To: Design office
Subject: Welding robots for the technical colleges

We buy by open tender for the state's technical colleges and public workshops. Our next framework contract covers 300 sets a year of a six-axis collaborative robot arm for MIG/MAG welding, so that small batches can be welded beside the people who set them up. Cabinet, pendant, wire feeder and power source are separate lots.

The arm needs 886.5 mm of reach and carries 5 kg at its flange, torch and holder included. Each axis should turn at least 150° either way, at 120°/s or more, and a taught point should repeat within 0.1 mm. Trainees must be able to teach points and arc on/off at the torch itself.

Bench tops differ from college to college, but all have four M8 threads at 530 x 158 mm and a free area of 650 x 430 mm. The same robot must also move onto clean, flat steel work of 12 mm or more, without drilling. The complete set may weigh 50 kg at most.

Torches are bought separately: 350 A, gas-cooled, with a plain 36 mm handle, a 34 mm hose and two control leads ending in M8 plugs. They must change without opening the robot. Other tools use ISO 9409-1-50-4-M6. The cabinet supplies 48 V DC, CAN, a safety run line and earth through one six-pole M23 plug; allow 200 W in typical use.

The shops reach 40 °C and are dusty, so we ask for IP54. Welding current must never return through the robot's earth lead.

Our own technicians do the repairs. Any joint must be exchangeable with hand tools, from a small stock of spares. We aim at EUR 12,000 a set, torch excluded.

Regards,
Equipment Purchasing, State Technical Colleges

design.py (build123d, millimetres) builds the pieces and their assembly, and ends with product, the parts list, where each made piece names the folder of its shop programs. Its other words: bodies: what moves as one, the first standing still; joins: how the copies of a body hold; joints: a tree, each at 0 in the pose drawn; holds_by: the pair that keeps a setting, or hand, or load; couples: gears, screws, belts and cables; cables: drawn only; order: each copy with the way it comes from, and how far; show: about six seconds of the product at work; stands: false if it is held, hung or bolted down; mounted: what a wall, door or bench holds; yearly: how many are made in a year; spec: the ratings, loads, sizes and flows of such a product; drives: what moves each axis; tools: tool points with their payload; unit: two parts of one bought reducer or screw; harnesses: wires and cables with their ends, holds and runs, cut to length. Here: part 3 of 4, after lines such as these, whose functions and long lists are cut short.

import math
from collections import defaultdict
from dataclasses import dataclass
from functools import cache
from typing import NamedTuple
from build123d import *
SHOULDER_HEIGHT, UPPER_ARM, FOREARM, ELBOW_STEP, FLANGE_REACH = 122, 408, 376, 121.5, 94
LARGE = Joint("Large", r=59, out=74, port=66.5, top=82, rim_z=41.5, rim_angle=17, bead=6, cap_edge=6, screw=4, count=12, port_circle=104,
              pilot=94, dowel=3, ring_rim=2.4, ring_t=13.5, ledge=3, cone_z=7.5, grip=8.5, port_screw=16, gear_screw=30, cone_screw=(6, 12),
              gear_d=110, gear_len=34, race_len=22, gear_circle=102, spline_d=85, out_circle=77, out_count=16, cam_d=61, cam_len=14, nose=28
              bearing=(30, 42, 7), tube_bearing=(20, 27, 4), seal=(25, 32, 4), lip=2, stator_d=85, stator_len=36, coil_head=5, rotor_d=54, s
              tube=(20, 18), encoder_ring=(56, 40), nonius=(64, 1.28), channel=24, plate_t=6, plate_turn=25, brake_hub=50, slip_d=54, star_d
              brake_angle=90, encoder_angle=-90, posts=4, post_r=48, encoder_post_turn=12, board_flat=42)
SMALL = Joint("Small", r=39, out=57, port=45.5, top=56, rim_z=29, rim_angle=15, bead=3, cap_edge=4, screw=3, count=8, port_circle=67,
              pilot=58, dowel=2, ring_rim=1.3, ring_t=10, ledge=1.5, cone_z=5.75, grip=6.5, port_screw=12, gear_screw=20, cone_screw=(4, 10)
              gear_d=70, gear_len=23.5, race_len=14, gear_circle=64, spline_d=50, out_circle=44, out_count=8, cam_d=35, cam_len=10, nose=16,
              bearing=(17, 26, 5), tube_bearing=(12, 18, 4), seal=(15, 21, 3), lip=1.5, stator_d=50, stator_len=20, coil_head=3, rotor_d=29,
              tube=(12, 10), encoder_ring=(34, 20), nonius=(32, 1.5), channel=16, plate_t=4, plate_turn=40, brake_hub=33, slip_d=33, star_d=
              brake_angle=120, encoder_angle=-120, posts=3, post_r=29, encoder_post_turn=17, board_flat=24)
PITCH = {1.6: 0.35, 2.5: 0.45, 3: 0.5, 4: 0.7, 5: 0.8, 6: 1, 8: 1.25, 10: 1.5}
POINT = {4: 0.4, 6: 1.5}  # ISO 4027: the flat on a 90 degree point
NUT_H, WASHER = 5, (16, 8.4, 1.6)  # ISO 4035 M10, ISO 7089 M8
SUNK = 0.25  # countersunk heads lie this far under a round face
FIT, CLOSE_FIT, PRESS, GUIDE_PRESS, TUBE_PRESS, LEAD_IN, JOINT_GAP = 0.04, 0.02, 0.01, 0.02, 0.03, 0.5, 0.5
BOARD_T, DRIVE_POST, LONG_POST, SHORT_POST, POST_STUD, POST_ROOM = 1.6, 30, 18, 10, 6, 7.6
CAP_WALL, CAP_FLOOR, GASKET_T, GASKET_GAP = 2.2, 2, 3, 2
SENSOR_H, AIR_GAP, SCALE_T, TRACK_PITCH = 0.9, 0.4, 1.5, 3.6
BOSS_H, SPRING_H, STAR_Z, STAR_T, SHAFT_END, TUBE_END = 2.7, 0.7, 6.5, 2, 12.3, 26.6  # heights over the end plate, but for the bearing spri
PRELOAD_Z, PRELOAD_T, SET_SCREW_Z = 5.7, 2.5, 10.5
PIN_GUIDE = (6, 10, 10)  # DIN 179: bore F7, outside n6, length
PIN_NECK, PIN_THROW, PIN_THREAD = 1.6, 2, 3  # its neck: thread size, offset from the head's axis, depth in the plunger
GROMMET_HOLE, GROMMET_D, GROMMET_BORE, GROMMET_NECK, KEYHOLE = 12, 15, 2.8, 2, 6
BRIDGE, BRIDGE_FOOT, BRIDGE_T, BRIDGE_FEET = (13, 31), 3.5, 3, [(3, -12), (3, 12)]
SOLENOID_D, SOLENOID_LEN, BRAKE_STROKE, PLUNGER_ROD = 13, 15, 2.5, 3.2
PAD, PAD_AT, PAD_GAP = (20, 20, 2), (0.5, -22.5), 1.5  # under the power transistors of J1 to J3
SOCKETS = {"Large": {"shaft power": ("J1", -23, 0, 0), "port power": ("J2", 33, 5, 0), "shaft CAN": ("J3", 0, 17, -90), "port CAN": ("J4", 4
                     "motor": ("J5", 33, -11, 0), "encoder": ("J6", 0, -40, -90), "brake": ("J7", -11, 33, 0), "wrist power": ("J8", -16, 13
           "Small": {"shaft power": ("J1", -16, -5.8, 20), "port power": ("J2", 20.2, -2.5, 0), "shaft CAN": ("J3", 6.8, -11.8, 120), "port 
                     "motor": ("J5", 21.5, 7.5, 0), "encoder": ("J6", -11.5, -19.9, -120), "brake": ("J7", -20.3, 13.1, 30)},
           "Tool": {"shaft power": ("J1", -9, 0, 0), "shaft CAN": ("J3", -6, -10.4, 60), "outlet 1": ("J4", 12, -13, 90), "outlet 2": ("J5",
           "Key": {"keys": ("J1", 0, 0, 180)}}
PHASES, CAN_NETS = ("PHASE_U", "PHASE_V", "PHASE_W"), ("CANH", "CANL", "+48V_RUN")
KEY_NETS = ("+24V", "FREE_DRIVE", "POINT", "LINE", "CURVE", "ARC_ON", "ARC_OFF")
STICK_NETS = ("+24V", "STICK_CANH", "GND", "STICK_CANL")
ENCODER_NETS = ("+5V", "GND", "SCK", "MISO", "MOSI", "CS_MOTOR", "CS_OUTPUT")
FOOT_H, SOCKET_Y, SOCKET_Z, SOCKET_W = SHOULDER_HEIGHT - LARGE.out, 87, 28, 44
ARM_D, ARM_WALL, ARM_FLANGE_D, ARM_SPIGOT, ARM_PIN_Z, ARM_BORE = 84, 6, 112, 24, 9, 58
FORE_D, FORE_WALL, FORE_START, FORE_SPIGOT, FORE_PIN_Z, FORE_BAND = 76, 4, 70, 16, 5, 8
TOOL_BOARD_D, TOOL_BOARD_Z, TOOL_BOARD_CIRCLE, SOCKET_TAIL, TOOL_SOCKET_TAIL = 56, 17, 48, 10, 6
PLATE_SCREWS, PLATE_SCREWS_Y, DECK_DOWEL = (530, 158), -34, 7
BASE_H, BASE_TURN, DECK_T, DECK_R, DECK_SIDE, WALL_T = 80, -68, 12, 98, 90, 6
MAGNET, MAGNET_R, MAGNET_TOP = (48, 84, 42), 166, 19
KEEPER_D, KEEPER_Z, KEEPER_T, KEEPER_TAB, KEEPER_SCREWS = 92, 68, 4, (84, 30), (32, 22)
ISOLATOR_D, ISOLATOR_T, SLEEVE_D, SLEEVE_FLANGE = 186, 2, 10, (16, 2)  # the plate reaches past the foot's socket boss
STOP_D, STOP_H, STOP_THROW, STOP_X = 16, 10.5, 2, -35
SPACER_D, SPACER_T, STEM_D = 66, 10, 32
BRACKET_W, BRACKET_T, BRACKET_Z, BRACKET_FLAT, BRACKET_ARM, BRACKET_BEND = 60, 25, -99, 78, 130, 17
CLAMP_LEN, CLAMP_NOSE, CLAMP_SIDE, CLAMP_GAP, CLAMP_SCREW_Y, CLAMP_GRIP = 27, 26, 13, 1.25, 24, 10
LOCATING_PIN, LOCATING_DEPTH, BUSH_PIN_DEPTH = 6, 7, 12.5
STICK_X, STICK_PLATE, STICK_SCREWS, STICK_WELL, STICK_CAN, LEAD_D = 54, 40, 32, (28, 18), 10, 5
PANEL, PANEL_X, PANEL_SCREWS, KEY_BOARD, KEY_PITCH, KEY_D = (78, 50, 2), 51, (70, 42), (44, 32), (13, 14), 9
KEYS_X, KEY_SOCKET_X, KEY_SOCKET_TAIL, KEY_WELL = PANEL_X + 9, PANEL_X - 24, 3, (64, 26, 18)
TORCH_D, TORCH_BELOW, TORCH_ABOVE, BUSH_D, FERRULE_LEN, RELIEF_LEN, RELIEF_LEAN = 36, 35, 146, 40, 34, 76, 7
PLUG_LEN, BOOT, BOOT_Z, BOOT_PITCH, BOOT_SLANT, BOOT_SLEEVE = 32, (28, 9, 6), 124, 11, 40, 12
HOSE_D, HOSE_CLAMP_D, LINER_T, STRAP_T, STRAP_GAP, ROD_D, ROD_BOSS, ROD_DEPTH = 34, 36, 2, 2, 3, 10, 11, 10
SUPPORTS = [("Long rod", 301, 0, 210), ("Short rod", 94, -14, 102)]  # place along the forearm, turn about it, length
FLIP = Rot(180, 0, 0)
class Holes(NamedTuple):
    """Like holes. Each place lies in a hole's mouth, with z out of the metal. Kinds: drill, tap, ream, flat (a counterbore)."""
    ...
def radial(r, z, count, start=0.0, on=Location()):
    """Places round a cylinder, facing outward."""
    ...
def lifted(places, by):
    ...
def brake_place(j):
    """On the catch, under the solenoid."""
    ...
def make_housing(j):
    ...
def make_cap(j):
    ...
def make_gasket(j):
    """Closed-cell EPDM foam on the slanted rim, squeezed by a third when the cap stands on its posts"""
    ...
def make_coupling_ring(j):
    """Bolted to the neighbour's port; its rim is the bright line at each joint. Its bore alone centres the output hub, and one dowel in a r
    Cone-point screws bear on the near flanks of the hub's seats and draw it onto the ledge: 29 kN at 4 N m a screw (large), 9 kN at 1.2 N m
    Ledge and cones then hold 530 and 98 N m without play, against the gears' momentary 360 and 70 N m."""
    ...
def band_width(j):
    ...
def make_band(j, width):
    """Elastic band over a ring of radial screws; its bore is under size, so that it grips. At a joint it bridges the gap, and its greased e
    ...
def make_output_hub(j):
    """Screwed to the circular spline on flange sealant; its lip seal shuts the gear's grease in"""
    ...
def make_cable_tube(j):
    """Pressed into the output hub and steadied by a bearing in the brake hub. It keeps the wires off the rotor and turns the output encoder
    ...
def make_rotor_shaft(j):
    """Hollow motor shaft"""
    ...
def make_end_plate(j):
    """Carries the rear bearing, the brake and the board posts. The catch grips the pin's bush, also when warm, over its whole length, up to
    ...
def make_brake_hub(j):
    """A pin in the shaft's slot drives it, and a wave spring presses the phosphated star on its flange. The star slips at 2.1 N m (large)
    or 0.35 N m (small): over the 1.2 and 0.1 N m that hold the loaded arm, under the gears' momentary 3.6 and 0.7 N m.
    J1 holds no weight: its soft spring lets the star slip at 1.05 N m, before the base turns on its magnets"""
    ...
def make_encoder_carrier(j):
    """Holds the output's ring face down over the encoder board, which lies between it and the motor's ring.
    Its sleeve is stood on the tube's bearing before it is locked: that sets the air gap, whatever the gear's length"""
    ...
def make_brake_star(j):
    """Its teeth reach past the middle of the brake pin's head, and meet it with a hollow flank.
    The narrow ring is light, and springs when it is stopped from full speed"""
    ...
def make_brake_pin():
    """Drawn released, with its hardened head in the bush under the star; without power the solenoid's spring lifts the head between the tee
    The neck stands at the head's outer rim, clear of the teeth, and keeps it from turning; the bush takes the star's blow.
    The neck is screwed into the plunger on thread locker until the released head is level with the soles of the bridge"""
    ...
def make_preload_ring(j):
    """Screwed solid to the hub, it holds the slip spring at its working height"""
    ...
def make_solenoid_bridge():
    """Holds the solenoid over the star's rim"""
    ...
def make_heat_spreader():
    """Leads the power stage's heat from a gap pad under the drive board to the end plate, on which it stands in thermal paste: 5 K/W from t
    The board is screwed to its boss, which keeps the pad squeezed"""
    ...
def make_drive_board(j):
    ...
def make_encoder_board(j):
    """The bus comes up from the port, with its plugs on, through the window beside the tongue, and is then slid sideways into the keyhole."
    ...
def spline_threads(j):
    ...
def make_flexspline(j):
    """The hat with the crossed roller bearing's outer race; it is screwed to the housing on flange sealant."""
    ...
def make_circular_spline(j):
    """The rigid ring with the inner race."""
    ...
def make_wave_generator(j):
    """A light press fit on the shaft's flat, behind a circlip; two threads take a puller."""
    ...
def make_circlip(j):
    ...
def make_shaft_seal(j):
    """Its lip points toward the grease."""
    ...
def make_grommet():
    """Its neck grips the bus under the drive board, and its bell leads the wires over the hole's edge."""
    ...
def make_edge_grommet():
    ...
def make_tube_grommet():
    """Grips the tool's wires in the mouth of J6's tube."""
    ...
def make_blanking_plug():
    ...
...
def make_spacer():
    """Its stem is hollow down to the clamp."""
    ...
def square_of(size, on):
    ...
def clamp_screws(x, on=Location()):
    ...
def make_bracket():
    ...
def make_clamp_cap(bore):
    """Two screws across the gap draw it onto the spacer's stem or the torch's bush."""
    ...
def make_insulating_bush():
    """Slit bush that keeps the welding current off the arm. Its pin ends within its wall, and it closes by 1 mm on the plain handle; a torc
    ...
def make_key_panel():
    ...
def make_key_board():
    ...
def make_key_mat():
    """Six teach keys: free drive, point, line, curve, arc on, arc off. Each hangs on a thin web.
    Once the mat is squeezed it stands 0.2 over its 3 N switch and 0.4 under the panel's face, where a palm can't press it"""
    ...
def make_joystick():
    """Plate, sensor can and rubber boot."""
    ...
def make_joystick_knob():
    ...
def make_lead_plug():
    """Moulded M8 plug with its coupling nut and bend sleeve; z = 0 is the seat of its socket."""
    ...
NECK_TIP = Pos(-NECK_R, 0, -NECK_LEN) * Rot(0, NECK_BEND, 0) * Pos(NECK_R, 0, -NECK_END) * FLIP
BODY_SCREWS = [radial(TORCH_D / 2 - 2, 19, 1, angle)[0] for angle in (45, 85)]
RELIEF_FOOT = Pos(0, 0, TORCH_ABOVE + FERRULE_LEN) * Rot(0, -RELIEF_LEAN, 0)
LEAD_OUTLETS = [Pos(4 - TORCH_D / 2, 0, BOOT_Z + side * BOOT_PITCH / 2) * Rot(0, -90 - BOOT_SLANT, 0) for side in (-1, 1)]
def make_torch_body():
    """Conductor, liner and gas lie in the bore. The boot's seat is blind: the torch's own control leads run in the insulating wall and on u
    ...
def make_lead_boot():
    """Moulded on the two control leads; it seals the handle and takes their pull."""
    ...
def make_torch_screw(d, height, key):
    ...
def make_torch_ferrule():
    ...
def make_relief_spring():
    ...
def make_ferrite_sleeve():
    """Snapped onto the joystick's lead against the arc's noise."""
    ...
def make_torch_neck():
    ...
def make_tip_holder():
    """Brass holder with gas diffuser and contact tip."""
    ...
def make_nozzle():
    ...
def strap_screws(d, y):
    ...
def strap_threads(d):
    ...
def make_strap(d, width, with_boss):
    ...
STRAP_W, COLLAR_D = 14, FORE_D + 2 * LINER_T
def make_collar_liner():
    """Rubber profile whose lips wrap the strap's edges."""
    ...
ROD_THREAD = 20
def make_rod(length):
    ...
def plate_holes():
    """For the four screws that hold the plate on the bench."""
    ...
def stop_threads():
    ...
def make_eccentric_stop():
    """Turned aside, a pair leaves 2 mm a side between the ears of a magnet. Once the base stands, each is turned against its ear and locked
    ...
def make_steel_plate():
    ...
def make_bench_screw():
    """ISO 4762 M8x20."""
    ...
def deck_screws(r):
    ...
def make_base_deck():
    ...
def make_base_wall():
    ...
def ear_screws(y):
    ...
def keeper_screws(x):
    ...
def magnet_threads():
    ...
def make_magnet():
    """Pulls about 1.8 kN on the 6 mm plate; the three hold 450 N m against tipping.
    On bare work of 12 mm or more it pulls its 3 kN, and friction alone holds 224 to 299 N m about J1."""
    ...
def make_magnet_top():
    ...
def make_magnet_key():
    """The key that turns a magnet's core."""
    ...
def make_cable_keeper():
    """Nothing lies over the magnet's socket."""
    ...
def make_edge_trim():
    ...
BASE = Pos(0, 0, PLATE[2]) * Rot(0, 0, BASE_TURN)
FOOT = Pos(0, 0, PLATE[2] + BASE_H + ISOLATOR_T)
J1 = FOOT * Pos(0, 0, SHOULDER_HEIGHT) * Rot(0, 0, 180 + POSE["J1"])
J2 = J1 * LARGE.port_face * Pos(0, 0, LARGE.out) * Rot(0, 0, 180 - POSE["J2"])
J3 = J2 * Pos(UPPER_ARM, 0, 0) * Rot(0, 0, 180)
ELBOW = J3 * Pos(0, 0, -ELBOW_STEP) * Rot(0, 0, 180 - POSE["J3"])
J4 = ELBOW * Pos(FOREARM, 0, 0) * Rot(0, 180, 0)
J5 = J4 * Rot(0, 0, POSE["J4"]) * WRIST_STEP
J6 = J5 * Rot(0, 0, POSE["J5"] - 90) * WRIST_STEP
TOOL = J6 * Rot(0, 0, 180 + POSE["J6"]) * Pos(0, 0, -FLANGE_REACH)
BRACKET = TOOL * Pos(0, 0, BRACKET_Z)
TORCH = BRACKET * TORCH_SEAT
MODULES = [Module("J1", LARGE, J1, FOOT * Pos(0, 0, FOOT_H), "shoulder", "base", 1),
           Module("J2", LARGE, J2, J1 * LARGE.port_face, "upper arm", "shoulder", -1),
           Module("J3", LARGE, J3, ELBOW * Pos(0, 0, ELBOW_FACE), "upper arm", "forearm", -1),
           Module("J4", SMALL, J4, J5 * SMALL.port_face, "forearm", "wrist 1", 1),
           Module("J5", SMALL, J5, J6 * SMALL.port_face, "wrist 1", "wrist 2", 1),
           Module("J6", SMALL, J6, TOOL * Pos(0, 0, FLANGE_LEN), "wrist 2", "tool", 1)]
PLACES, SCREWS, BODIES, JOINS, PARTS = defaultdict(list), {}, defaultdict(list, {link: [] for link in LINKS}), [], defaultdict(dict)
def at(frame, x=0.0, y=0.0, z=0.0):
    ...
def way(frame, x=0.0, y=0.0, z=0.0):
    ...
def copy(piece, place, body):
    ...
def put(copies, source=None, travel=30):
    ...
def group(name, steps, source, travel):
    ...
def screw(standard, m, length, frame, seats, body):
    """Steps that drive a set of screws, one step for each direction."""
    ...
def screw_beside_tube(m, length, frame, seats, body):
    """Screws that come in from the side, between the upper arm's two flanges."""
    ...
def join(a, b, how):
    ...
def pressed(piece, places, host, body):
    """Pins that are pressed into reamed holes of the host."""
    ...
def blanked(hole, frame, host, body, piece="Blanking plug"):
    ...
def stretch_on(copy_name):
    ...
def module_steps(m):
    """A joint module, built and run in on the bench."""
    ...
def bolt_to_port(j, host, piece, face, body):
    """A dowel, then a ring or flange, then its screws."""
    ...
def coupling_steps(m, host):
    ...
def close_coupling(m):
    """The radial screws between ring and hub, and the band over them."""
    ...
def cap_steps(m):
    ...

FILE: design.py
def base_steps():
    p, up = PARTS["base"], [0, 0, 1]
    p["plate"], deck = copy("Steel plate", Location(), "base"), copy("Base deck", BASE, "base")
    frame = [put(deck)]
    for turn in (60, 180, 300):
        wall = BASE * Rot(0, 0, turn)
        frame += [put(copy("Base wall", wall, "base"), way(wall, 1)), *screw("ISO4762", 5, 20, wall, deck_screws(DECK_R + WALL_T), "base")]
    tops = []
    for turn in (0, 120, 240):
        place = BASE * Rot(0, 0, turn) * Pos(MAGNET_R, 0, 0)
        magnet, top = copy("Magnet", place, "base"), copy("Magnet top", place * Pos(0, 0, MAGNET[2]), "base")
        join(magnet, p["plate"], "magnet")
        tops.append(top)
        frame += [put([magnet, top], way(place, 1), 60), *screw("ISO7380", 6, 16, place, ear_screws(MAGNET[1] / 2 + WALL_T), "base")]
    left = PLACES["Magnet"][2]
    keys = [copy("Magnet key", place * Pos(0, 0, MAGNET[2] + MAGNET_TOP), "base") for place in PLACES["Magnet"]]
    cheek = left * Pos(MAGNET[0] / 2, 0, KEEPER_Z) * Plane.YZ.location
    frame += [*group("cable keeper", [put(copy("Cable keeper", cheek, "base")), stretch_on(copy("Edge trim", cheek, "base"))], way(left, 1), 100),
              *screw("ISO4762", 4, 10, left, keeper_screws(MAGNET[0] / 2 + KEEPER_T), "base"),
              put(keys, up)]
    for key, top in zip(keys, tops):
        join(key, top, "rests")
    dowels = pressed("Ceramic dowel", [FOOT * place for place in lifted(FOOT_DOWELS, -ISOLATOR_T - DECK_DOWEL)], deck, "base")
    stops = [put([copy("Eccentric stop", place * Pos(-STOP_THROW, 0, 0), "base") for place in stop_threads().places], up),
             *screw("ISO4762", 6, 16, Location(), lifted(stop_threads().places, STOP_H), "base")]
    isolator, sleeves = copy("Isolating plate", FOOT * Pos(0, 0, -ISOLATOR_T), "base"), [copy("Insulating sleeve", FOOT * seat, "base") for seat in FOOT_SEATS]
    p["foot"], p["socket"] = copy("Foot", FOOT, "base"), copy("Base socket", FOOT * SOCKET_FACE, "base")
    earth = screw("ISO4762", 4, 6, FOOT, lifted([EARTH_POINT], 0.8), "base")
    p["earth"], mount = earth[0]["put"][0], copy("Tie mount", FOOT * TIE_MOUNT, "base")
    join(mount, p["foot"], "glue")
    washers = [copy("Washer M8", place, "base") for place in plate_holes().places]
    p["bench screws"] = [copy("Bench screw", seat, "base") for seat in lifted(plate_holes().places, WASHER[2])]
    return [put(p["plate"]), put(washers, up), put(p["bench screws"], up), *group("magnetic base", [*frame, put(dowels, up), put(isolator, up)], up, 100), *stops,
            *group("foot", [put(p["foot"]), put(p["socket"], way(SOCKET_FACE, z=1)), *earth, put(mount, up), *screw("ISO4762", 4, 6, FOOT, BONDING_SEATS, "base")], up, 100),
            put(sleeves, up), *screw("ISO4762", 8, 30, FOOT, lifted(FOOT_SEATS, SLEEVE_FLANGE[1]), "base")]


def arm_steps():
    m1, m2, m3, m4, m5, m6 = MODULES
    built = {m.name: module_steps(m) for m in MODULES}
    housing = {m.name: PARTS[m.name]["housing"] for m in MODULES}
    steps = [*coupling_steps(m1, PARTS["base"]["foot"]), *group("J1 module", built["J1"], way(J1, z=1), 40), *close_coupling(m1),
             *coupling_steps(m2, housing["J1"]), *group("J2 module", built["J2"], way(J2, z=1), 40), *close_coupling(m2), *cap_steps(m1)]

    low, high = J2 * LARGE.port_face, J3 * LARGE.port_face
    flanges, tube = [copy("Arm flange", face, "upper arm") for face in (low, high)], copy("Upper arm tube", low * Pos(0, 0, LARGE.grip), "upper arm")
    link = [put(tube)]
    for flange, face in zip(flanges, (low, high)):
        join(flange, tube, "glue")
        link += [put(flange, way(face, z=-1), 40), *screw("ISO10642", 4, 12, face, arm_pins(ARM_D / 2 - SUNK, LARGE.grip + ARM_PIN_Z), "upper arm")]
    dowel, _, *ring = bolt_to_port(LARGE, housing["J3"], flanges[1], high, "upper arm")
    steps += [{"group": "upper arm link", "steps": link}, *bolt_to_port(LARGE, housing["J2"], "@upper arm link", low, "upper arm"),
              *group("J3 module", [*built["J3"], dowel], way(low, z=1), 40), *ring]

    wrist = J4 * SMALL.port_face
    elbow, tube, adapter = copy("Elbow", ELBOW, "forearm"), copy("Forearm tube", ELBOW * ELBOW_END, "forearm"), copy("Wrist adapter", wrist, "forearm")
    mount = copy("Tie mount", ELBOW * ELBOW_PAD, "forearm")
    for piece in (tube, mount):
        join(elbow, piece, "glue")
    ends = []
    for end in (ELBOW * ELBOW_END, wrist * Pos(0, 0, SMALL.ring_t)):
        band = copy("Forearm band", end * Pos(0, 0, FORE_PIN_Z - FORE_BAND / 2), "forearm")
        ends.append([*screw("ISO10642", 3, 8, end, fore_pins(FORE_D / 2 - SUNK, FORE_PIN_Z), "forearm"), stretch_on(band)])
    link = [put(elbow), blanked(elbow_holes()[-1], ELBOW, elbow, "forearm"), put(mount, way(ELBOW, 1, 0.5), 40), *coupling_steps(m3, elbow), put(tube, way(ELBOW, 1)), *ends[0]]
    steps += [*group("forearm link", link, way(J3, z=-1), 30), *close_coupling(m3),
              *group("J4 module", [*built["J4"], *bolt_to_port(SMALL, housing["J4"], adapter, wrist, "forearm")], way(ELBOW, 1), 40), *ends[1],
              *group("J5 module", [*built["J5"], *coupling_steps(m4, housing["J5"])], way(J4, z=-1), 30), *close_coupling(m4),
              *group("J6 module", [*built["J6"], *coupling_steps(m5, housing["J6"])], way(J5, z=-1), 30), *close_coupling(m5)]

    p = PARTS["tool"]
    p["flange"], p["drive board"] = copy("Tool flange", TOOL, "tool"), copy("Tool board", TOOL * Pos(0, 0, TOOL_BOARD_Z), "tool")
    p["sockets"] = [copy("Tool socket", TOOL * face, "tool") for face in TOOL_SOCKET_FACES]
    flange = [put(p["flange"]), put(p["drive board"], way(TOOL, z=1)), *screw("ISO4762", 2.5, 6, TOOL, tool_board_screws(TOOL_BOARD_Z + BOARD_T), "tool"),
              *[put(socket, way(TOOL * face, z=1)) for socket, face in zip(p["sockets"], TOOL_SOCKET_FACES)], *coupling_steps(m6, p["flange"])]
    p["grommet"] = copy("Tube grommet", TOOL * Pos(0, 0, FLANGE_REACH + SMALL.z_mouth), "tool")
    join(p["grommet"], PARTS["J6"]["cable tube"], "press")
    steps += [put(p["grommet"], way(J6, z=-1)), *group("tool flange", flange, way(J6, z=-1), 30), *close_coupling(m6)]

    for m in MODULES[1:]:
        steps += cap_steps(m)
    for half in (face * Rot(0, 0, turn) for face in (low, high) for turn in (0, 180)):
        cover = copy("Bell cover", half, "upper arm")
        steps += [{"put": [cover], "path": [[20 * v for v in way(half, z=1)], [70 * v for v in way(half, y=1)]]},
                  *screw_beside_tube(2.5, 8, half, bell_screws(LARGE.grip + CAP_FLOOR), "upper arm")]
    return steps


def torch_steps():
    p, panel, rear = PARTS["tool"], BRACKET * PANEL_FACE, BRACKET * Rot(0, 0, 180)
    key_socket, stick_socket = panel * Pos(KEY_SOCKET_X, 0, PANEL[2]), BRACKET * Pos(STICK_X, 0, BRACKET_T / 2)
    for piece, place in [("Spacer", TOOL), ("Bracket", BRACKET), ("Stem clamp cap", rear), ("Torch clamp cap", TORCH), ("Insulating bush", TORCH),
                         ("Key board", panel * Pos(KEYS_X, 0, -KEY_MAT_GAP - BOARD_T)), ("Key mat", panel * Pos(KEYS_X, 0, -KEY_MAT_GAP)), ("Key panel", panel),
                         ("Key socket", key_socket), ("Key plug", key_socket), ("Joystick socket", stick_socket), ("Joystick plug", stick_socket), ("Lead boot", TORCH),
                         ("Joystick", BRACKET * STICK_FACE), ("Joystick knob", BRACKET * STICK_FACE),
                         ("Torch body", TORCH), ("Torch ferrule", TORCH), ("Relief spring", TORCH * RELIEF_FOOT), ("Torch neck", TORCH),
                         ("Torch cable", TORCH * RELIEF_FOOT), ("Ferrite sleeve", TORCH * Pos(-82, 0, 95) * Rot(0, 76, 0)),
                         ("Neck screw", TORCH * radial(TORCH_D / 2 - 3, 11 - TORCH_BELOW, 1, 60)[0]), ("Tip holder", TORCH * NECK_TIP), ("Gas nozzle", TORCH * NECK_TIP)]:
        p[piece] = copy(piece, place, "tool")
    top = way(panel, z=1)
    pins = [put(pressed(piece, lifted([BRACKET * place], -depth), p["Bracket"], "tool"), way(BRACKET * place, z=1))
            for piece, place, depth in (("Dowel 6x12", STEM_PIN, LOCATING_DEPTH), ("Ceramic dowel", TORCH_PIN, BUSH_PIN_DEPTH))]
    body_screws = [copy("Body screw", TORCH * place, "tool") for place in BODY_SCREWS]
    bracket = [put(p["Bracket"]), *pins, put(p["Joystick socket"], way(BRACKET, z=1)), put([p["Joystick"], p["Joystick knob"]], way(BRACKET, z=-1)),
               *screw("ISO7380", 3, 10, BRACKET, square_of((STICK_SCREWS, STICK_SCREWS), STICK_FACE * Pos(0, 0, 4)), "tool"),
               put(p["Key board"], top), put(p["Key mat"], top), *group("key panel", [put(p["Key panel"]), put(p["Key socket"], top)], top, 30),
               *screw("ISO7380", 3, 8, panel, square_of(PANEL_SCREWS, Pos(PANEL_X, 0, PANEL[2])), "tool")]
    torch = [put([p[piece] for piece in ("Torch body", "Torch ferrule", "Torch cable", "Relief spring", "Neck screw", "Lead boot")] + body_screws), put(p["Insulating bush"], way(TORCH, z=-1), 60),
             put((p[piece] for piece in ("Torch neck", "Tip holder", "Gas nozzle")), way(TORCH, z=-1))]
    dowel = copy("Dowel 6x12", TOOL * ISO_DOWEL * Pos(0, 0, -5), "tool")
    join(dowel, p["flange"], "press")
    for a, b in (("Spacer", "Stem clamp cap"), ("Insulating bush", "Torch clamp cap"), ("Torch body", "Insulating bush")):
        join(p[a], p[b], "clamp")
    return [put(dowel, way(TOOL, z=-1)), put(p["Spacer"], way(TOOL, z=-1)), *screw("ISO4762", 6, 12, TOOL, SPACER_SEATS, "tool"),
            *group("teaching bracket", bracket, way(BRACKET, 1), 40), put(p["Stem clamp cap"], way(rear, 1)), *screw("ISO4762", 5, 20, rear, clamp_screws(CLAMP_GRIP), "tool"),
            *group("torch", torch, way(TORCH, 1), 50), put(p["Torch clamp cap"], way(TORCH, 1)), *screw("ISO4762", 5, 20, TORCH, clamp_screws(CLAMP_GRIP), "tool"),
            put(p["Key plug"], top), put(p["Joystick plug"], way(BRACKET, z=1)), stretch_on(p["Ferrite sleeve"])]


def support_steps():
    steps = []
    for rod_piece, along, turn, length in SUPPORTS:
        collar = ELBOW * Pos(along, 0, 0) * Rot(turn, 0, 0) * Rot(0, 90, 0)
        under, foot = collar * Rot(0, 0, 180), collar * Pos(0, COLLAR_D / 2 + STRAP_T + ROD_BOSS - ROD_DEPTH, 0) * Rot(-90, 0, 0)
        clamp = collar * Pos(0, (COLLAR_D + HOSE_CLAMP_D) / 2 + 2 * (STRAP_T + ROD_BOSS - ROD_DEPTH) + length, 0) * Rot(0, 0, 180)
        PARTS["hose"][rod_piece], up = clamp, way(collar, y=1)
        halves = [(copy(piece, place, "forearm"), copy("Collar liner", place, "forearm")) for piece, place in (("Collar top", collar), ("Collar bottom", under))]
        for _, liner in halves:
            join(liner, "Forearm tube-1", "clamp")
        nuts = [copy("Lock nut", foot * Pos(0, 0, z), "forearm") for z in (ROD_DEPTH, length - ROD_DEPTH - NUT_H)]
        steps += [put(halves[0], up, 50), put(halves[1], way(under, y=1), 50), *screw("ISO4762", 5, 16, collar, strap_screws(COLLAR_D, -STRAP_GAP - STRAP_T), "forearm"),
                  *group(rod_piece.lower(), [put(copy(rod_piece, foot, "forearm")), put(nuts[0], way(under, y=1)), put(nuts[1], up)], up, 30),
                  put(copy("Hose clamp bottom", clamp, "forearm"), up), put(copy("Hose clamp top", clamp * Rot(0, 0, 180), "forearm"), up),
                  *screw("ISO4762", 5, 8, clamp, strap_screws(HOSE_CLAMP_D, -STRAP_T), "forearm")]
    return steps


ORDER = [*base_steps(), *arm_steps(), *torch_steps(), *support_steps()]

# ---- Wiring
BUS_D = 4
FREE_LENGTHS = {"Earth lead": [95], **{f"{m.name} encoder cable": [24] for m in MODULES}, "Tool socket 1": [27], "Tool socket 2": [27],
                "Base to J1": [175, 55, 55, 18, 17], "J1 to J2": [185, 24, 30, 18, 17], "J2 to J3": [95, 230, 95, 24, 30, 24, 30],
                "J3 to J4": [248, 310, 21, 17, 20, 23], "J4 to J5": [135, 14, 13, 20, 23], "J5 to J6": [135, 14, 13, 20, 23],
                "J6 to tool": [105, 14, 13, 75, 75], "Key wires": [65], "Joystick wires": [60], "Key lead": [115], "Joystick lead": [120, 66]}


def outlet_nets(n):
    """IEC 61076-2-104 pin order of an M8 sensor socket: a sensor switches on pin 4, the black core."""
    return "+24V", f"OUT{n}", "GND", f"IN{n}"


def harness(name, after, ends, runs, **more):
    """Each None in the runs takes the harness's next free length."""
    lengths = iter(FREE_LENGTHS.get(name, [0] * 9))
    return {"name": name, "after": after, "ends": ends, "runs": [{**run, "via": [next(lengths) if v is None else v for v in run["via"]]} for run in runs], **more}


def pin_to_pin(nets, size, colours, amps, ends="ab"):
    return [[net, f"{ends[0]}.{pin}", f"{ends[1]}.{pin}", f"{size} {colour} PTFE flex", amps] for pin, (net, colour) in enumerate(zip(nets, colours.split()), 1)]


def plug(m, socket):
    return {"board": PARTS[m.name]["drive board"], "ref": SOCKETS[m.size.name][socket][0]}


def wire_end(part, by, place, pitch):
    """Wires that leave a part along the place's z, in a row along its y."""
    return {"on": part, "by": by, "at": at(place), "out": way(place, z=1), "row": way(place, y=1), "pitch": pitch}


def module_harnesses(m):
    j, f, p = m.size, m.frame, PARTS[m.name]
    y, brake, coil_x = SOCKETS[j.name]["motor"][2], f * brake_place(j) * Pos(0, 0, BRIDGE_FOOT + BRIDGE_T + SOLENOID_LEN), j.stator_d / 2 - 4
    motor = [at(f, coil_x + 4, y / 3, j.z_plate + 3), at(f, j.board_flat + 5.5, y, j.z_encoder)]
    encoder = at(f * Rot(0, 0, j.encoder_angle), j.board_flat + 8, 0, j.z_drive - 2.5)
    return [harness(f"{m.name} motor leads", p["drive board"], {"a": wire_end(p["stator"], "lead", f * Pos(coil_x, 0, j.z_seat - 2), 2), "b": plug(m, "motor")},
                    [{"via": ["a", None, *motor, "b"], "dressed": True}], wires=pin_to_pin(PHASES, *(("AWG16", "yellow green blue", 12) if j is LARGE else ("AWG24", "yellow green blue", 1.5)))),
            harness(f"{m.name} brake leads", p["drive board"], {"a": wire_end(p["solenoid"], "lead", brake * Pos(4.5, 0, 0), 1), "b": plug(m, "brake")},
                    [{"via": ["a", None, at(brake, 3.5, -2, 7), at(brake, -2, 1, 8), "b"], "dressed": True}], wires=pin_to_pin(("+48V_RUN", "BRAKE"), "AWG28", "red black", 0.05)),
            harness(f"{m.name} encoder cable", p["drive board"], {"a": {"board": p["encoder board"], "ref": "J1", "after": p["encoder board"]}, "b": plug(m, "encoder")},
                    [{"via": ["a", None, encoder, "b"]}], wires=pin_to_pin(ENCODER_NETS, "AWG30", "red black yellow green blue white grey", 0.03))]


class BusEnd(NamedTuple):
    """One end of a bus harness: its power and CAN ends with the way to each, the hold at which they part, and the way on from there."""

    ends: list
    ways: list
    fork: dict
    onward: list


def tied(n):
    mount, place = f"Tie mount-{n}", PLACES["Tie mount"][n - 1]
    return {"tie": mount, "after": mount, "at": at(place, z=TIE_MOUNT_H + BUS_D / 2), "along": way(place, y=1)}


def at_shaft(m, power="shaft power"):
    j, f, grommet = m.size, m.frame, PARTS[m.name]["grommet"]
    ends = [{**plug(m, socket), "keyed": "reaches only the socket at the tube"} for socket in (power, "shaft CAN")]
    return BusEnd(ends, [[], []], {"by": grommet, "after": grommet, "at": at(f, z=j.z_drive - GROMMET_NECK / 2), "along": way(f, z=1)}, [at(f, z=j.z_spline)])


def at_port(m):
    j, f, sockets, grommet = m.size, m.frame, ("port power", "port CAN"), PARTS[m.name]["edge grommet"]
    ends = [{**plug(m, socket), "keyed": "reaches only the socket at the edge"} for socket in sockets]
    ways = [[at(f, j.room_r - 3.5, 0.8 * SOCKETS[j.name][socket][2], j.z_drive - 2)] for socket in sockets]
    return BusEnd(ends, ways, {"by": grommet, "after": grommet, "at": at(f, j.bus_x, 0, j.z_encoder + BOARD_T / 2), "along": way(f, z=1)}, [at(f, j.port)])


def service_loop(r, z, angles):
    """A tail that is coiled over the tool board: the flange is held 50 mm off while its plugs are put in or drawn through the coupling ring's bore."""
    return [at(TOOL * Rot(0, 0, angle), r, 0, z) for angle in angles]


def bus_harnesses():
    """From each board to the next: a twisted pair for power, and CAN twisted with the run line, from plug to plug. The wires are fine-stranded and have
    no sleeve, so that they bear a joint's twist; a grommet or a tie on each side of the joint keeps it from the plugs."""
    m1, m2, m3, m4, m5, m6 = MODULES
    socket, tool_board, grommet = PARTS["base"]["socket"], PARTS["tool"]["drive board"], PARTS["tool"]["grommet"]
    base = BusEnd([{**wire_end(socket, "solder", FOOT * SOCKET_FACE * Pos(x, 2, -SOCKET_TAIL) * FLIP, 3.5), "after": socket} for x in (4, -4)], [[], []], tied(1), [])
    tool = BusEnd([{"board": tool_board, "ref": SOCKETS["Tool"][name][0], "after": tool_board} for name in ("shaft power", "shaft CAN")],
                  [service_loop(15, 28, (200, 140, 80, 20)), service_loop(15, 26, (270, 330, 30, 80))],
                  {"by": grommet, "after": grommet, "at": at(J6, z=SMALL.z_mouth + 1.5), "along": way(J6, z=1)}, [])
    in_links = {f"tape {k}": {"by": "tape", "on": f"Arm flange-{k}", "after": "@upper arm link", "at": at(m.frame, LARGE.port + 26, 0, (BUS_D - ARM_BORE) / 2), "along": way(m.frame, 1)}
                for k, m in ((1, m2), (2, m3))}
    in_links["elbow tie"] = tied(2)
    links = [("Base to J1", "@J1 module", base, [], at_shaft(m1)), ("J1 to J2", "@J2 module", at_port(m1), [], at_shaft(m2)),
             ("J2 to J3", "@J3 module", at_port(m2), ["tape 1", None, "tape 2", None], at_port(m3)),
             ("J3 to J4", "@J4 module", at_shaft(m3, "wrist power"), [at(ELBOW, 16, 0, 4), "elbow tie", None], at_port(m4)),
             ("J4 to J5", "@J5 module", at_shaft(m4), [], at_port(m5)), ("J5 to J6", "@J6 module", at_shaft(m5), [], at_port(m6)),
             ("J6 to tool", "@J6 module", at_shaft(m6), [], tool)]
    harnesses = []
    for k, (name, after, near, between, far) in enumerate(links):
        size, amps = ("AWG16", 10) if k < 3 else ("AWG20", 4.5) if k < 6 else ("AWG22", 0.6)
        wires = [*pin_to_pin(("GND", "+48V_WRIST>+48V" if k == 3 else "+48V"), size, "black red", amps), *pin_to_pin(CAN_NETS[:2 if far is tool else 3], "AWG26", "yellow white orange", 0.25, "cd")]
        tails = [{"via": [end, None, *points, fork], "cover": "twisted"} for side, keys, fork in ((near, "ac", "near"), (far, "bd", "far")) for end, points in zip(keys, side.ways)]
        trunk = {"via": ["near", None, *near.onward, *between, *far.onward, "far"], "cover": "twisted"}
        harnesses.append(harness(name, after, dict(zip("acbd", near.ends + far.ends)), [trunk, *tails], wires=wires,
                                 holds={"near": near.fork, "far": far.fork, **{key: hold for key, hold in in_links.items() if key in between}}))
    return harnesses


def earth_harness():
    p = PARTS["base"]
    ends = {"a": {**wire_end(p["socket"], "solder", FOOT * SOCKET_FACE * Pos(0, -5, -SOCKET_TAIL) * FLIP, 3.5), "after": p["socket"]},
            "b": {"on": p["earth"], "by": "ring M4", "at": at(FOOT * EARTH_POINT), "out": way(FOOT, y=1), "row": way(FOOT, z=1)}}
    return harness("Earth lead", p["earth"], ends, [{"via": ["a", None, at(FOOT, -3, 38, SOCKET_Z + 5), "b"]}], wires=[["PE", "a.1", "b.1", "1.5 mm2 green-yellow"]])

def outlet_harness(n):
    p = PARTS["tool"]
    ends = {"a": wire_end(p["sockets"][n - 1], "lead", TOOL * TOOL_SOCKET_FACES[n - 1] * Pos(0, 0, -TOOL_SOCKET_TAIL) * FLIP, 1.25),
            "b": {"board": p["drive board"], "ref": SOCKETS["Tool"][f"outlet {n}"][0], "keyed": "reaches only its own socket"}}
    return harness(f"Tool socket {n}", p["sockets"][n - 1], ends, [{"via": ["a", None, "b"]}], wires=pin_to_pin(outlet_nets(n), "AWG26", "brown white blue black", 0.8))


def teaching_harnesses():
    """Keys and joystick are wired to two M8 sockets on the bracket. The torch's two screened control leads plug in there, so a torch is changed without
    opening anything; their screens are earthed in the cabinet."""
    p, panel = PARTS["tool"], BRACKET * PANEL_FACE

    def at_socket(name, tail):
        return wire_end(p[name + " socket"], "lead", PLACES[name + " socket"][0] * Pos(0, 0, -tail) * FLIP, 1)

    def lead(name, outlet, poles, kind, nets, colours, led, **more):
        place = PLACES[name + " plug"][0]
        ends = {"a": {"on": p[name + " socket"], "drawn": p[name + " plug"], "by": f"M8 {poles}", "at": at(place, z=PLUG_LEN), "out": way(place, z=1)},
                "b": wire_end(p["Lead boot"], "mould", TORCH * outlet * Pos(0, 0, BOOT_SLEEVE), 0.5)}
        cores = [[net, str(pin), str(pin), colour, 0.02] for pin, (net, colour) in enumerate(zip(nets, colours.split()), 1)]
        return harness(name + " lead", p[name + " plug"], ends, [{"via": ["a", None, *[at(TORCH, v[0], 0, v[1]) if isinstance(v, tuple) else v for v in led], "b"]}],
                       cables=[{"kind": f"{poles}x0.14 {kind} black cable", "d": LEAD_D, "from": "a", "to": "b", "cores": cores}], **more)

    key_colours, stick_colours, ferrite = "white brown green yellow grey pink blue", "brown white blue black", PLACES["Ferrite sleeve"][0]
    keys = {"a": {"board": p["Key board"], "ref": "J1", "fitted_in_place": True}, "b": at_socket("Key", KEY_SOCKET_TAIL)}  # the socket's crimped leads get their housing behind the panel
    can = BRACKET * STICK_FACE * Pos(0, 0, -STICK_CAN) * FLIP
    stick = {"a": wire_end(p["Joystick"], "solder", can * Pos(9, 0, 0), 1.5), "b": at_socket("Joystick", TOOL_SOCKET_TAIL)}
    return [harness("Key wires", "@key panel", keys, [{"via": ["a", None, at(panel, KEY_SOCKET_X + 16, 9, -12), at(panel, KEY_SOCKET_X + 6, -9, -14), "b"]}], wires=pin_to_pin(KEY_NETS, "AWG28", key_colours, 0.02)),
            harness("Joystick wires", p["Joystick socket"], stick, [{"via": ["a", None, *[at(can * Rot(0, 0, angle), 10, 0, 4) for angle in (50, 110, 170, 230)], "b"]}],
                    wires=pin_to_pin(STICK_NETS, "AWG30", stick_colours, 0.02)),
            lead("Key", LEAD_OUTLETS[0], 8, "screened", KEY_NETS, key_colours, [(-92, 74), (-62, 90)]),
            lead("Joystick", LEAD_OUTLETS[1], 4, "screened twisted-pair", STICK_NETS, stick_colours, [(-146, 75), "ferrite", None],
                 holds={"ferrite": {"by": p["Ferrite sleeve"], "after": p["Ferrite sleeve"], "at": at(ferrite), "along": way(ferrite, z=1)}})]


HARNESSES = [earth_harness(), *[h for m in MODULES for h in module_harnesses(m)], *bus_harnesses(),
             outlet_harness(1), outlet_harness(2), *teaching_harnesses()]

# ---- What each piece is
GREY, GREY_PLASTIC, BLACK, BRIGHT = "#c3c7c9 paint", "#c3c7c9 plastic", "black anodised", "aluminium"
A356, WROUGHT, SHEET_ALLOY = "aluminium A356", "aluminium 6061-T6", "aluminium 5052-H32"


def female(all_holes):
    return [{"male": False, "d": h.d, "pitch": h.lead, "from": at(place), "to": at(place, z=-h.depth)} for h in all_holes if h.kind == "tap" for place in h.places]


def male(d, pitch, z0, z1, x=0):
    return [{"male": True, "d": d, "pitch": pitch, "from": [x, 0, z0], "to": [x, 0, z1]}]


def made(names, material, finish, **more):
    return {name: {"folder": name.lower().replace(" ", "_"), "material": material, "finish": finish, **more} for name in names}


def bought(what, material, finish, grams, **more):
    return {"bought": what, "material": material, "finish": finish, "grams": grams, **more}


def module_pieces(j, gear, motor, bearing, tube_bearing, slip_force, grams):
    def named(*names):
        return [f"{j.name} {name}" for name in names]

    pairs, pole = j.nonius
    scale = "axial magnetic nonius ring {} x {} on a steel back, {}/{} pole pairs, {} mm poles".format(*j.encoder_ring, pairs, pairs - 1, pole)
    return {**made(named("housing"), A356, GREY), **made(named("cap"), "PC-ABS", GREY_PLASTIC), **made(named("gasket"), "foam", "#a4a7a9 plastic"),
            **made(named("band"), "TPU", GREY_PLASTIC), **made(named("coupling ring", "encoder carrier", "end plate"), WROUGHT, BRIGHT), **made(named("cable tube"), "stainless steel 304", "steel"),
            **made(named("rotor shaft"), "steel C45", "steel"), **made(named("output hub", "brake hub"), "steel C45", "blackened steel"),
            **made(named("brake star"), "alloy steel 42CrMo4", "blackened steel"),
            **made(named("preload ring"), "mild steel S235", "zinc steel"), **made(named("drive board", "encoder board"), "FR4", "green"),
            f"{j.name} flexspline": bought(gear, "steel", "steel", grams["flexspline"]),
            f"{j.name} circular spline": bought(gear, "steel", "steel", grams["spline"], threads=female([spline_threads(j)])),
            f"{j.name} wave generator": bought(gear, "steel", "steel", grams["cam"]),
            f"{j.name} stator": bought(motor, "steel", "copper", grams["stator"]), f"{j.name} rotor": bought(motor, "steel", "nickel", grams["rotor"]),
            f"{j.name} bearing inner": bought(bearing, "steel", "steel", grams["ring"]), f"{j.name} bearing outer": bought(bearing, "steel", "steel", 2 * grams["ring"]),
            f"{j.name} wave spring": bought(f"bearing preload wave washer {j.bearing[1]} mm, 2 mm free height", "spring steel", "blackened steel", 1),
            f"{j.name} slip spring": bought("wave washer {} x {}, 1.7 mm free height, {} N at 0.8 mm".format(*j.slip_ring, slip_force), "spring steel", "blackened steel", grams["slip"]),
            f"{j.name} tube bearing inner": bought(tube_bearing, "steel", "steel", grams["thin_ring"]), f"{j.name} tube bearing outer": bought(tube_bearing, "steel", "steel", 2 * grams["thin_ring"]),
            f"{j.name} shaft seal": bought("rotary lip seal G {}x{}x{}".format(*j.seal), "rubber NBR", "black rubber", grams["seal"]),
            f"{j.name} circlip": bought(f"circlip DIN 471 {j.nose}x{j.circlip[1]}", "spring steel", "blackened steel", grams["clip"], flexible=True),
            **{name: bought(scale, "steel", "dark grey plastic", grams["scale"]) for name in named("motor encoder ring", "output encoder ring")}}


TORCH_UNIT, MAGNET_UNIT, STICK_UNIT = "MIG/MAG machine torch 350 A, gas cooled, with two screened control leads", "switchable permanent magnet 3 kN", "three-axis Hall joystick 24 V, CANopen, with boot and enabling button"
SOLENOID_UNIT, COLLAR_UNIT, CLAMP_UNIT = "tubular push solenoid 48 V 2 W with return spring and tapped push rod", "rubber-lined pipe clamp 75-80 M10", "pipe clamp 32-36 M10"
BRIGHT_SCREWS = ("Button screw M6x16", "Cap screw M5x8", "Cap screw M5x16")  # on the magnets and the hose supports
PIECES = {
    **module_pieces(LARGE, "strain wave reducer, hat type, high-torque series, size 25, 100:1, with sealed crossed roller bearing", "frameless servo motor 85 x 36, 48 V, 2.3 N m, 0.15 N m/A",
                    "sealed ball bearing 6806 30x42x7", "shielded ball bearing 6704 20x27x4", 250,
                    dict(flexspline=580, spline=530, cam=200, stator=540, rotor=230, ring=8, thin_ring=2, seal=2.3, clip=3, scale=10, slip=2.5)),
    **module_pieces(SMALL, "strain wave reducer, hat type, high-torque series, size 14, 100:1, with sealed crossed roller bearing", "frameless servo motor 50 x 20, 48 V, 0.35 N m, 0.125 N m/A",
                    "sealed ball bearing 6803 17x26x5", "shielded ball bearing 6701 12x18x4", 65,
                    dict(flexspline=205, spline=150, cam=55, stator=125, rotor=35, ring=2.5, thin_ring=1, seal=1, clip=0.7, scale=5, slip=0.6)),
    **made(["Foot", "Elbow"], A356, GREY), **made(["Upper arm tube", "Forearm tube", "Wrist adapter"], WROUGHT, GREY), **made(["Bell cover"], "PC-ABS", GREY_PLASTIC),
    **made(["Arm flange", "Tool flange", "Solenoid bridge", "Heat spreader", "Base deck"], WROUGHT, BRIGHT), **made(["Tool board", "Key board"], "FR4", "green"),
    **made(["Spacer", "Bracket", "Stem clamp cap", "Torch clamp cap"], WROUGHT, BLACK), **made(["Key panel"], SHEET_ALLOY, BLACK),
    **made(["Insulating bush"], "phenolic laminate", "black plastic"), **made(["Isolating plate"], "phenolic laminate", "#8b8d88 plastic"),
    **made(["Forearm band"], "TPU", GREY_PLASTIC), **made(["Key mat"], "silicone", "dark grey plastic"), **made(["Eccentric stop"], "steel C45", "blackened steel"),
    **made(["Base wall"], SHEET_ALLOY, "#747775 paint"), **made(["Cable keeper"], SHEET_ALLOY, GREY), **made(["Steel plate"], "mild steel S235", "blackened steel"),
    **{piece: made([piece], "alloy steel 42CrMo4", "zinc steel", threads=male(ROD_D, PITCH[ROD_D], ROD_THREAD, 0) + male(ROD_D, PITCH[ROD_D], length - ROD_THREAD, length))[piece]
       for piece, _, _, length in SUPPORTS},
    "Brake solenoid": bought(SOLENOID_UNIT, "steel", "#2a5caa paint", 12, threads=male(8, 0.75, 0, -BRIDGE_T)),
    "Solenoid plunger": bought(SOLENOID_UNIT, "steel", "steel", 1.8, threads=female([plunger_thread()])),
    **made(["Brake pin"], "case-hardening steel 16MnCr5", "steel", threads=male(PIN_NECK, PITCH[PIN_NECK], BRIDGE_FOOT - 1, BRIDGE_FOOT + PIN_THREAD, PIN_THROW)),
    "Pin guide": bought("hardened bush DIN 179 A 6x10", "steel", "steel", 3.9), "Cable grommet": bought("split strain-relief grommet for a 12 mm hole, 2.8 to 4 mm", "silicone", "black rubber", 0.6),
    "Edge grommet": bought("split strain-relief grommet for a 6 mm hole, 2.8 to 4 mm", "silicone", "black rubber", 0.2),
    "Tube grommet": bought("split push-in grommet for a 10 mm bore, 2.2 to 3 mm", "silicone", "black rubber", 0.5),
    "Blanking plug": bought("push-in blanking plug for a 2 mm hole", "silicone", GREY_PLASTIC, 0.03),
    "Red plug": bought("push-in blanking plug for a 2 mm hole, red", "silicone", "#b3261e plastic", 0.03),  # marks the module with the soft slip spring
    "Soft slip spring": bought("wave washer {} x {}, 1.7 mm free height, 125 N at 0.8 mm".format(*LARGE.slip_ring), "spring steel", "blackened steel", 2),
    "Gap pad": bought("thermal gap pad {} x {} x {}, 5 W/m K, soft".format(*PAD), "silicone", "#7d8fa8 plastic", 2.4),
    "Ceramic dowel": bought("zirconia dowel 6 m6 x 14", "ceramic", "white plastic", 2.4),
    "Insulating sleeve": bought("flanged insulating sleeve M8, glass epoxy G11", "glass epoxy", "#b9b98f plastic", 1.1),
    **{f"Post M3x{length}": bought(f"hexagon standoff M3 x {length}, male-female", "brass", "brass", length / 5,
                                   threads=male(3, PITCH[3], 0, -POST_STUD) + female([Holes("tap", 3, 7.5, [Pos(0, 0, length)])])) for length in (SHORT_POST, LONG_POST, DRIVE_POST)},
    "Sealing screw": bought("button head screw M3x8, self-sealing under its head", "stainless steel 304", "steel", 0.6, threads=male(3, PITCH[3], 0, -8)),
    "Bench screw": bought("M8 socket head screw for the bench", "steel", "zinc steel", 10),
    "Base socket": bought("M23 panel socket, 6 poles, 28 A, M20 tail", "brass", "nickel", 60, threads=male(20, 1.5, 0, -SOCKET_TAIL)),
    "Tool socket": bought("M8 panel socket, 4 poles", "brass", "nickel", 6, threads=male(8, 1, 0, -TOOL_SOCKET_TAIL)),
    "Key socket": bought("M8 panel connector, 8 poles, M8x0.75 tail", "brass", "nickel", 4, threads=male(8, 0.75, 0, -KEY_SOCKET_TAIL) + male(8, 1, 2, 8)),
    "Joystick socket": bought("M8 panel connector, 4 poles, M8x1 tail", "brass", "nickel", 5, threads=male(8, 1, 0, -TOOL_SOCKET_TAIL) + male(8, 1, 2, 8)),
    **{name + " plug": bought(f"moulded M8 plug, {poles} poles, screened", "PA6", "black plastic", 4, threads=female([Holes("tap", 8, 5.5, [Pos(0, 0, 2.5) * FLIP], pitch=1)]))
       for name, poles in (("Key", 8), ("Joystick", 4))},
    "Joystick": bought(STICK_UNIT, "PA6", "black plastic", 50), "Joystick knob": bought(STICK_UNIT, "PA6", "black plastic", 30),
    "Torch body": bought(TORCH_UNIT, "PA6-GF30", "#3b3a40 plastic", 380), "Torch ferrule": bought(TORCH_UNIT, "aluminium", "chrome", 85),
    "Relief spring": bought(TORCH_UNIT, "spring steel", "chrome", 75), "Torch neck": bought(TORCH_UNIT, "copper", "#24232a paint", 230),
    "Torch cable": bought(TORCH_UNIT, "rubber CR", "black rubber", 30), "Lead boot": bought(TORCH_UNIT, "rubber CR", "black rubber", 3),
    "Ferrite sleeve": bought("snap-on ferrite for 5 mm cable", "ferrite", "black plastic", 6),
    "Body screw": bought(TORCH_UNIT, "steel", "nickel", 0.2), "Neck screw": bought(TORCH_UNIT, "brass", "brass", 0.9), "Tip holder": bought(TORCH_UNIT, "brass", "brass", 65), "Gas nozzle": bought(TORCH_UNIT, "copper", "nickel", 50),
    "Collar top": bought(COLLAR_UNIT, "steel", "zinc steel", 42, threads=female(strap_threads(COLLAR_D))), "Collar bottom": bought(COLLAR_UNIT, "steel", "zinc steel", 34),
    "Collar liner": bought(COLLAR_UNIT, "rubber EPDM", "black rubber", 10),
    "Hose clamp bottom": bought(CLAMP_UNIT, "steel", "zinc steel", 26, threads=female(strap_threads(HOSE_CLAMP_D))), "Hose clamp top": bought(CLAMP_UNIT, "steel", "zinc steel", 19),
    "Magnet": bought(MAGNET_UNIT, "steel", "nickel", 1250, threads=female(magnet_threads())), "Magnet top": bought(MAGNET_UNIT, "aluminium", "#e6c62e paint", 190),
    "Magnet key": bought("switching key, 12 mm hexagon", "steel", "zinc steel", 150), "Edge trim": bought("edge trim for 4 mm sheet", "rubber EPDM", "black rubber", 6),
    "Tie mount": bought("self-adhesive cable tie mount 19 x 19", "PA6", "white plastic", 0.8), "Lock nut": {"bought": "ISO4035 M10"}, "Washer M8": {"bought": "ISO7089 M8"},
    **{piece: {"bought": piece.replace("Dowel", "ISO2338")} for piece in PLACES if piece.startswith("Dowel")},
    **{piece: {"bought": f"{standard} M{m}x{length}", **({"finish": "zinc steel"} if piece in BRIGHT_SCREWS else {})} for piece, (standard, m, length) in SCREWS.items()},
    **{f"Cone screw M{m}x{length}": bought(f"cone-point set screw ISO 4027 M{m} x {length}, 45H", "steel", "blackened steel", grams, threads=male(m, PITCH[m], 0, (m - POINT[m]) / 2 - length))
       for (m, length), grams in ((LARGE.cone_screw, 1.7), (SMALL.cone_screw, 0.6))},
}


def copies(piece, shape=None):
    shape = shape or make_screw(*SCREWS[piece])
    return [place * shape for place in PLACES[piece]]


if __name__ == "__main__":
    assembly = Compound(children=[
        *copies("Steel plate", make_steel_plate()),  # Steel plate
        *copies("Base deck", make_base_deck()),  # Base deck
        *copies("Base wall", make_base_wall()),  # Base wall
        *copies("Magnet", make_magnet()),  # Magnet
        *copies("Magnet top", make_magnet_top()),  # Magnet top
        *copies("Cable keeper", make_cable_keeper()),  # Cable keeper
        *copies("Edge trim", make_edge_trim()),  # Edge trim
        *copies("Isolating plate", make_isolating_plate()),  # Isolating plate
        *copies("Insulating sleeve", make_insulating_sleeve()),  # Insulating sleeve
        *copies("Ceramic dowel", make_dowel(LOCATING_PIN + PRESS, 14)),  # Ceramic dowel
        *copies("Eccentric stop", make_eccentric_stop()),  # Eccentric stop
        *copies("Dowel 6x10", make_dowel(6, 10)),  # Dowel 6x10
        *copies("Magnet key", make_magnet_key()),  # Magnet key
        *copies("Dowel 6x12", make_dowel(6, 12)),  # Dowel 6x12
        *copies("Foot", make_foot()),  # Foot
        *copies("Base socket", make_socket(20, SOCKET_TAIL, 27, 23, 14)),  # Base socket
        *copies("Tie mount", make_tie_mount()),  # Tie mount
        *copies("Washer M8", make_ring(*WASHER)),  # Washer M8
        *copies("Bench screw", make_bench_screw()),  # Bench screw
        *copies("Large housing", make_housing(LARGE)),  # Large housing
        *copies("Large stator", make_stator(LARGE)),  # Large stator
        *copies("Large rotor shaft", make_rotor_shaft(LARGE)),  # Large rotor shaft
        *copies("Large rotor", make_rotor(LARGE)),  # Large rotor
        *copies("Large end plate", make_end_plate(LARGE)),  # Large end plate
        *copies("Large wave spring", make_ring(LARGE.bearing[1] - 0.4, LARGE.bearing[1] - 5, SPRING_H)),  # Large wave spring
        *copies("Large flexspline", make_flexspline(LARGE)),  # Large flexspline
        *copies("Large circular spline", make_circular_spline(LARGE)),  # Large circular spline
        *copies("Large wave generator", make_wave_generator(LARGE)),  # Large wave generator
        *copies("Large output hub", make_output_hub(LARGE)),  # Large output hub
        *copies("Large cable tube", make_cable_tube(LARGE)),  # Large cable tube
        *copies("Large brake hub", make_brake_hub(LARGE)),  # Large brake hub
        *copies("Large brake star", make_brake_star(LARGE)),  # Large brake star
        *copies("Large slip spring", make_ring(*LARGE.slip_ring, STAR_Z - PRELOAD_Z)),  # Large slip spring
        *copies("Soft slip spring", make_ring(*LARGE.slip_ring, STAR_Z - PRELOAD_Z)),  # Soft slip spring
        *copies("Large preload ring", make_preload_ring(LARGE)),  # Large preload ring
        *copies("Large motor encoder ring", make_ring(*LARGE.encoder_ring, SCALE_T)),  # Large motor encoder ring
        *copies("Large output encoder ring", make_ring(*LARGE.encoder_ring, SCALE_T)),  # Large output encoder ring
        *copies("Large encoder carrier", make_encoder_carrier(LARGE)),  # Large encoder carrier
        *copies("Large tube bearing inner", make_bearing_ring(LARGE.tube_bearing, True)),  # Large tube bearing inner
        *copies("Large tube bearing outer", make_bearing_ring(LARGE.tube_bearing, False)),  # Large tube bearing outer
        *copies("Large shaft seal", make_shaft_seal(LARGE)),  # Large shaft seal
        *copies("Large circlip", make_circlip(LARGE)),  # Large circlip
        *copies("Large encoder board", make_encoder_board(LARGE)),  # Large encoder board
        *copies("Large drive board", make_drive_board(LARGE)),  # Large drive board
        *copies("Solenoid bridge", make_solenoid_bridge()),  # Solenoid bridge
        *copies("Brake solenoid", make_solenoid()),  # Brake solenoid
        *copies("Solenoid plunger", make_solenoid_plunger()),  # Solenoid plunger
        *copies("Pin guide", make_ring(PIN_GUIDE[1], PIN_GUIDE[0], PIN_GUIDE[2])),  # Pin guide
        *copies("Cable grommet", make_grommet()),  # Cable grommet
        *copies("Edge grommet", make_edge_grommet()),  # Edge grommet
        *copies("Tube grommet", make_tube_grommet()),  # Tube grommet
        *copies("Blanking plug", make_blanking_plug()),  # Blanking plug
        *copies("Red plug", make_blanking_plug()),  # Red plug
        *copies("Brake pin", make_brake_pin()),  # Brake pin
        *copies("Large bearing inner", make_bearing_ring(LARGE.bearing, True)),  # Large bearing inner
        *copies("Large bearing outer", make_bearing_ring(LARGE.bearing, False)),  # Large bearing outer
        *copies("Heat spreader", make_heat_spreader()),  # Heat spreader
        *copies("Gap pad", make_gap_pad()),  # Gap pad
        *copies("Post M3x30", make_post(DRIVE_POST)),  # Post M3x30
        *copies("Post M3x18", make_post(LONG_POST)),  # Post M3x18
        *copies("Post M3x10", make_post(SHORT_POST)),  # Post M3x10
        *copies("Small housing", make_housing(SMALL)),  # Small housing
        *copies("Small stator", make_stator(SMALL)),  # Small stator
        *copies("Small rotor shaft", make_rotor_shaft(SMALL)),  # Small rotor shaft
        *copies("Small rotor", make_rotor(SMALL)),  # Small rotor
        *copies("Small end plate", make_end_plate(SMALL)),  # Small end plate
        *copies("Small wave spring", make_ring(SMALL.bearing[1] - 0.4, SMALL.bearing[1] - 5, SPRING_H)),  # Small wave spring
        *copies("Small flexspline", make_flexspline(SMALL)),  # Small flexspline
        *copies("Small circular spline", make_circular_spline(SMALL)),  # Small circular spline
        *copies("Small wave generator", make_wave_generator(SMALL)),  # Small wave generator
        *copies("Small output hub", make_output_hub(SMALL)),  # Small output hub
        *copies("Small cable tube", make_cable_tube(SMALL)),  # Small cable tube
        *copies("Small brake hub", make_brake_hub(SMALL)),  # Small brake hub
        *copies("Small brake star", make_brake_star(SMALL)),  # Small brake star
        *copies("Small slip spring", make_ring(*SMALL.slip_ring, STAR_Z - PRELOAD_Z)),  # Small slip spring
        *copies("Small preload ring", make_preload_ring(SMALL)),  # Small preload ring
        *copies("Small motor encoder ring", make_ring(*SMALL.encoder_ring, SCALE_T)),  # Small motor encoder ring
        *copies("Small output encoder ring", make_ring(*SMALL.encoder_ring, SCALE_T)),  # Small output encoder ring
        *copies("Small encoder carrier", make_encoder_carrier(SMALL)),  # Small encoder carrier
        *copies("Small tube bearing inner", make_bearing_ring(SMALL.tube_bearing, True)),  # Small tube bearing inner
        *copies("Small tube bearing outer", make_bearing_ring(SMALL.tube_bearing, False)),  # Small tube bearing outer
        *copies("Small shaft seal", make_shaft_seal(SMALL)),  # Small shaft seal
        *copies("Small circlip", make_circlip(SMALL)),  # Small circlip
        *copies("Small encoder board", make_encoder_board(SMALL)),  # Small encoder board
        *copies("Small drive board", make_drive_board(SMALL)),  # Small drive board
        *copies("Small bearing inner", make_bearing_ring(SMALL.bearing, True)),  # Small bearing inner
        *copies("Small bearing outer", make_bearing_ring(SMALL.bearing, False)),  # Small bearing outer
        *copies("Large coupling ring", make_coupling_ring(LARGE)),  # Large coupling ring
        *copies("Dowel 3x8", make_dowel(3, 8)),  # Dowel 3x8
        *copies("Large band", make_band(LARGE, band_width(LARGE))),  # Large band
        *copies("Large gasket", make_gasket(LARGE)),  # Large gasket
        *copies("Large cap", make_cap(LARGE)),  # Large cap
        *copies("Sealing screw", make_screw("ISO7380", 3, 8)),  # Sealing screw
        *copies("Arm flange", make_arm_flange()),  # Arm flange
        *copies("Upper arm tube", make_upper_arm_tube()),  # Upper arm tube
        *copies("Elbow", make_elbow()),  # Elbow
        *copies("Forearm tube", make_forearm_tube()),  # Forearm tube
        *copies("Wrist adapter", make_wrist_adapter()),  # Wrist adapter
        *copies("Small band", make_band(SMALL, band_width(SMALL))),  # Small band
        *copies("Forearm band", make_band(SMALL, FORE_BAND)),  # Forearm band
        *copies("Dowel 2x8", make_dowel(2, 8)),  # Dowel 2x8
        *copies("Small coupling ring", make_coupling_ring(SMALL)),  # Small coupling ring
        *copies("Tool flange", make_tool_flange()),  # Tool flange
        *copies("Tool board", make_tool_board()),  # Tool board
        *copies("Tool socket", make_socket(8, TOOL_SOCKET_TAIL, 11, 10, 8)),  # Tool socket
        *copies("Small gasket", make_gasket(SMALL)),  # Small gasket
        *copies("Small cap", make_cap(SMALL)),  # Small cap
        *copies("Bell cover", make_bell_cover()),  # Bell cover
        *copies("Spacer", make_spacer()),  # Spacer
        *copies("Bracket", make_bracket()),  # Bracket
        *copies("Stem clamp cap", make_clamp_cap(STEM_D)),  # Stem clamp cap
        *copies("Torch clamp cap", make_clamp_cap(BUSH_D)),  # Torch clamp cap
        *copies("Insulating bush", make_insulating_bush()),  # Insulating bush
        *copies("Key board", make_key_board()),  # Key board
        *copies("Key mat", make_key_mat()),  # Key mat
        *copies("Key panel", make_key_panel()),  # Key panel
        *copies("Key socket", make_socket(8, KEY_SOCKET_TAIL, 11, 8, 8)),  # Key socket
        *copies("Joystick socket", make_socket(8, TOOL_SOCKET_TAIL, 11, 8, 8)),  # Joystick socket
        *copies("Key plug", make_lead_plug()),  # Key plug
        *copies("Joystick plug", make_lead_plug()),  # Joystick plug
        *copies("Lead boot", make_lead_boot()),  # Lead boot
        *copies("Joystick", make_joystick()),  # Joystick
        *copies("Joystick knob", make_joystick_knob()),  # Joystick knob
        *copies("Torch body", make_torch_body()),  # Torch body
        *copies("Torch ferrule", make_torch_ferrule()),  # Torch ferrule
        *copies("Relief spring", make_relief_spring()),  # Relief spring
        *copies("Torch neck", make_torch_neck()),  # Torch neck
        *copies("Torch cable", make_ring(27, 18, RELIEF_LEN)),  # Torch cable
        *copies("Ferrite sleeve", make_ferrite_sleeve()),  # Ferrite sleeve
        *copies("Neck screw", make_torch_screw(7.8, 2.5, 3)),  # Neck screw
        *copies("Body screw", make_torch_screw(4.3, 1.8, 2)),  # Body screw
        *copies("Tip holder", make_tip_holder()),  # Tip holder
        *copies("Gas nozzle", make_nozzle()),  # Gas nozzle
        *copies("Collar top", make_strap(COLLAR_D, STRAP_W, True)),  # Collar top
        *copies("Collar liner", make_collar_liner()),  # Collar liner
        *copies("Collar bottom", make_strap(COLLAR_D, STRAP_W, False)),  # Collar bottom
        *copies("Lock nut", make_lock_nut()),  # Lock nut
        *copies("Long rod", make_rod(SUPPORTS[0][3])),  # Long rod
        *copies("Hose clamp bottom", make_strap(HOSE_CLAMP_D, STRAP_W, True)),  # Hose clamp bottom
        *copies("Hose clamp top", make_strap(HOSE_CLAMP_D, STRAP_W, False)),  # Hose clamp top
        *copies("Short rod", make_rod(SUPPORTS[1][3])),  # Short rod
        *copies("Sunk screw M2.5x6"),  # Sunk screw M2.5x6
        *copies("Sunk screw M3x8"),  # Sunk screw M3x8
        *copies("Sunk screw M4x12"),  # Sunk screw M4x12
        *copies("Cone screw M4x10"),  # Cone screw M4x10
        *copies("Cone screw M6x12"),  # Cone screw M6x12
        *copies("Set screw M3x6"),  # Set screw M3x6
        *copies("Cap screw M2.5x6"),  # Cap screw M2.5x6
        *copies("Cap screw M2.5x8"),  # Cap screw M2.5x8
        *copies("Cap screw M2.5x12"),  # Cap screw M2.5x12
        *copies("Cap screw M3x12"),  # Cap screw M3x12
        *copies("Cap screw M3x20"),  # Cap screw M3x20
        *copies("Cap screw M3x30"),  # Cap screw M3x30
        *copies("Cap screw M4x6"),  # Cap screw M4x6
        *copies("Cap screw M4x10"),  # Cap screw M4x10
        *copies("Cap screw M4x16"),  # Cap screw M4x16
        *copies("Cap screw M4x30"),  # Cap screw M4x30
        *copies("Cap screw M5x8"),  # Cap screw M5x8
        *copies("Cap screw M5x16"),  # Cap screw M5x16
        *copies("Cap screw M5x20"),  # Cap screw M5x20
        *copies("Cap screw M6x12"),  # Cap screw M6x12
        *copies("Cap screw M6x16"),  # Cap screw M6x16
        *copies("Cap screw M8x30"),  # Cap screw M8x30
        *copies("Button screw M3x8"),  # Button screw M3x8
        *copies("Button screw M3x10"),  # Button screw M3x10
        *copies("Button screw M6x16"),  # Button screw M6x16
    ])

NEAR_CLAMP, FAR_CLAMP = PARTS["hose"]["Long rod"], PARTS["hose"]["Short rod"]
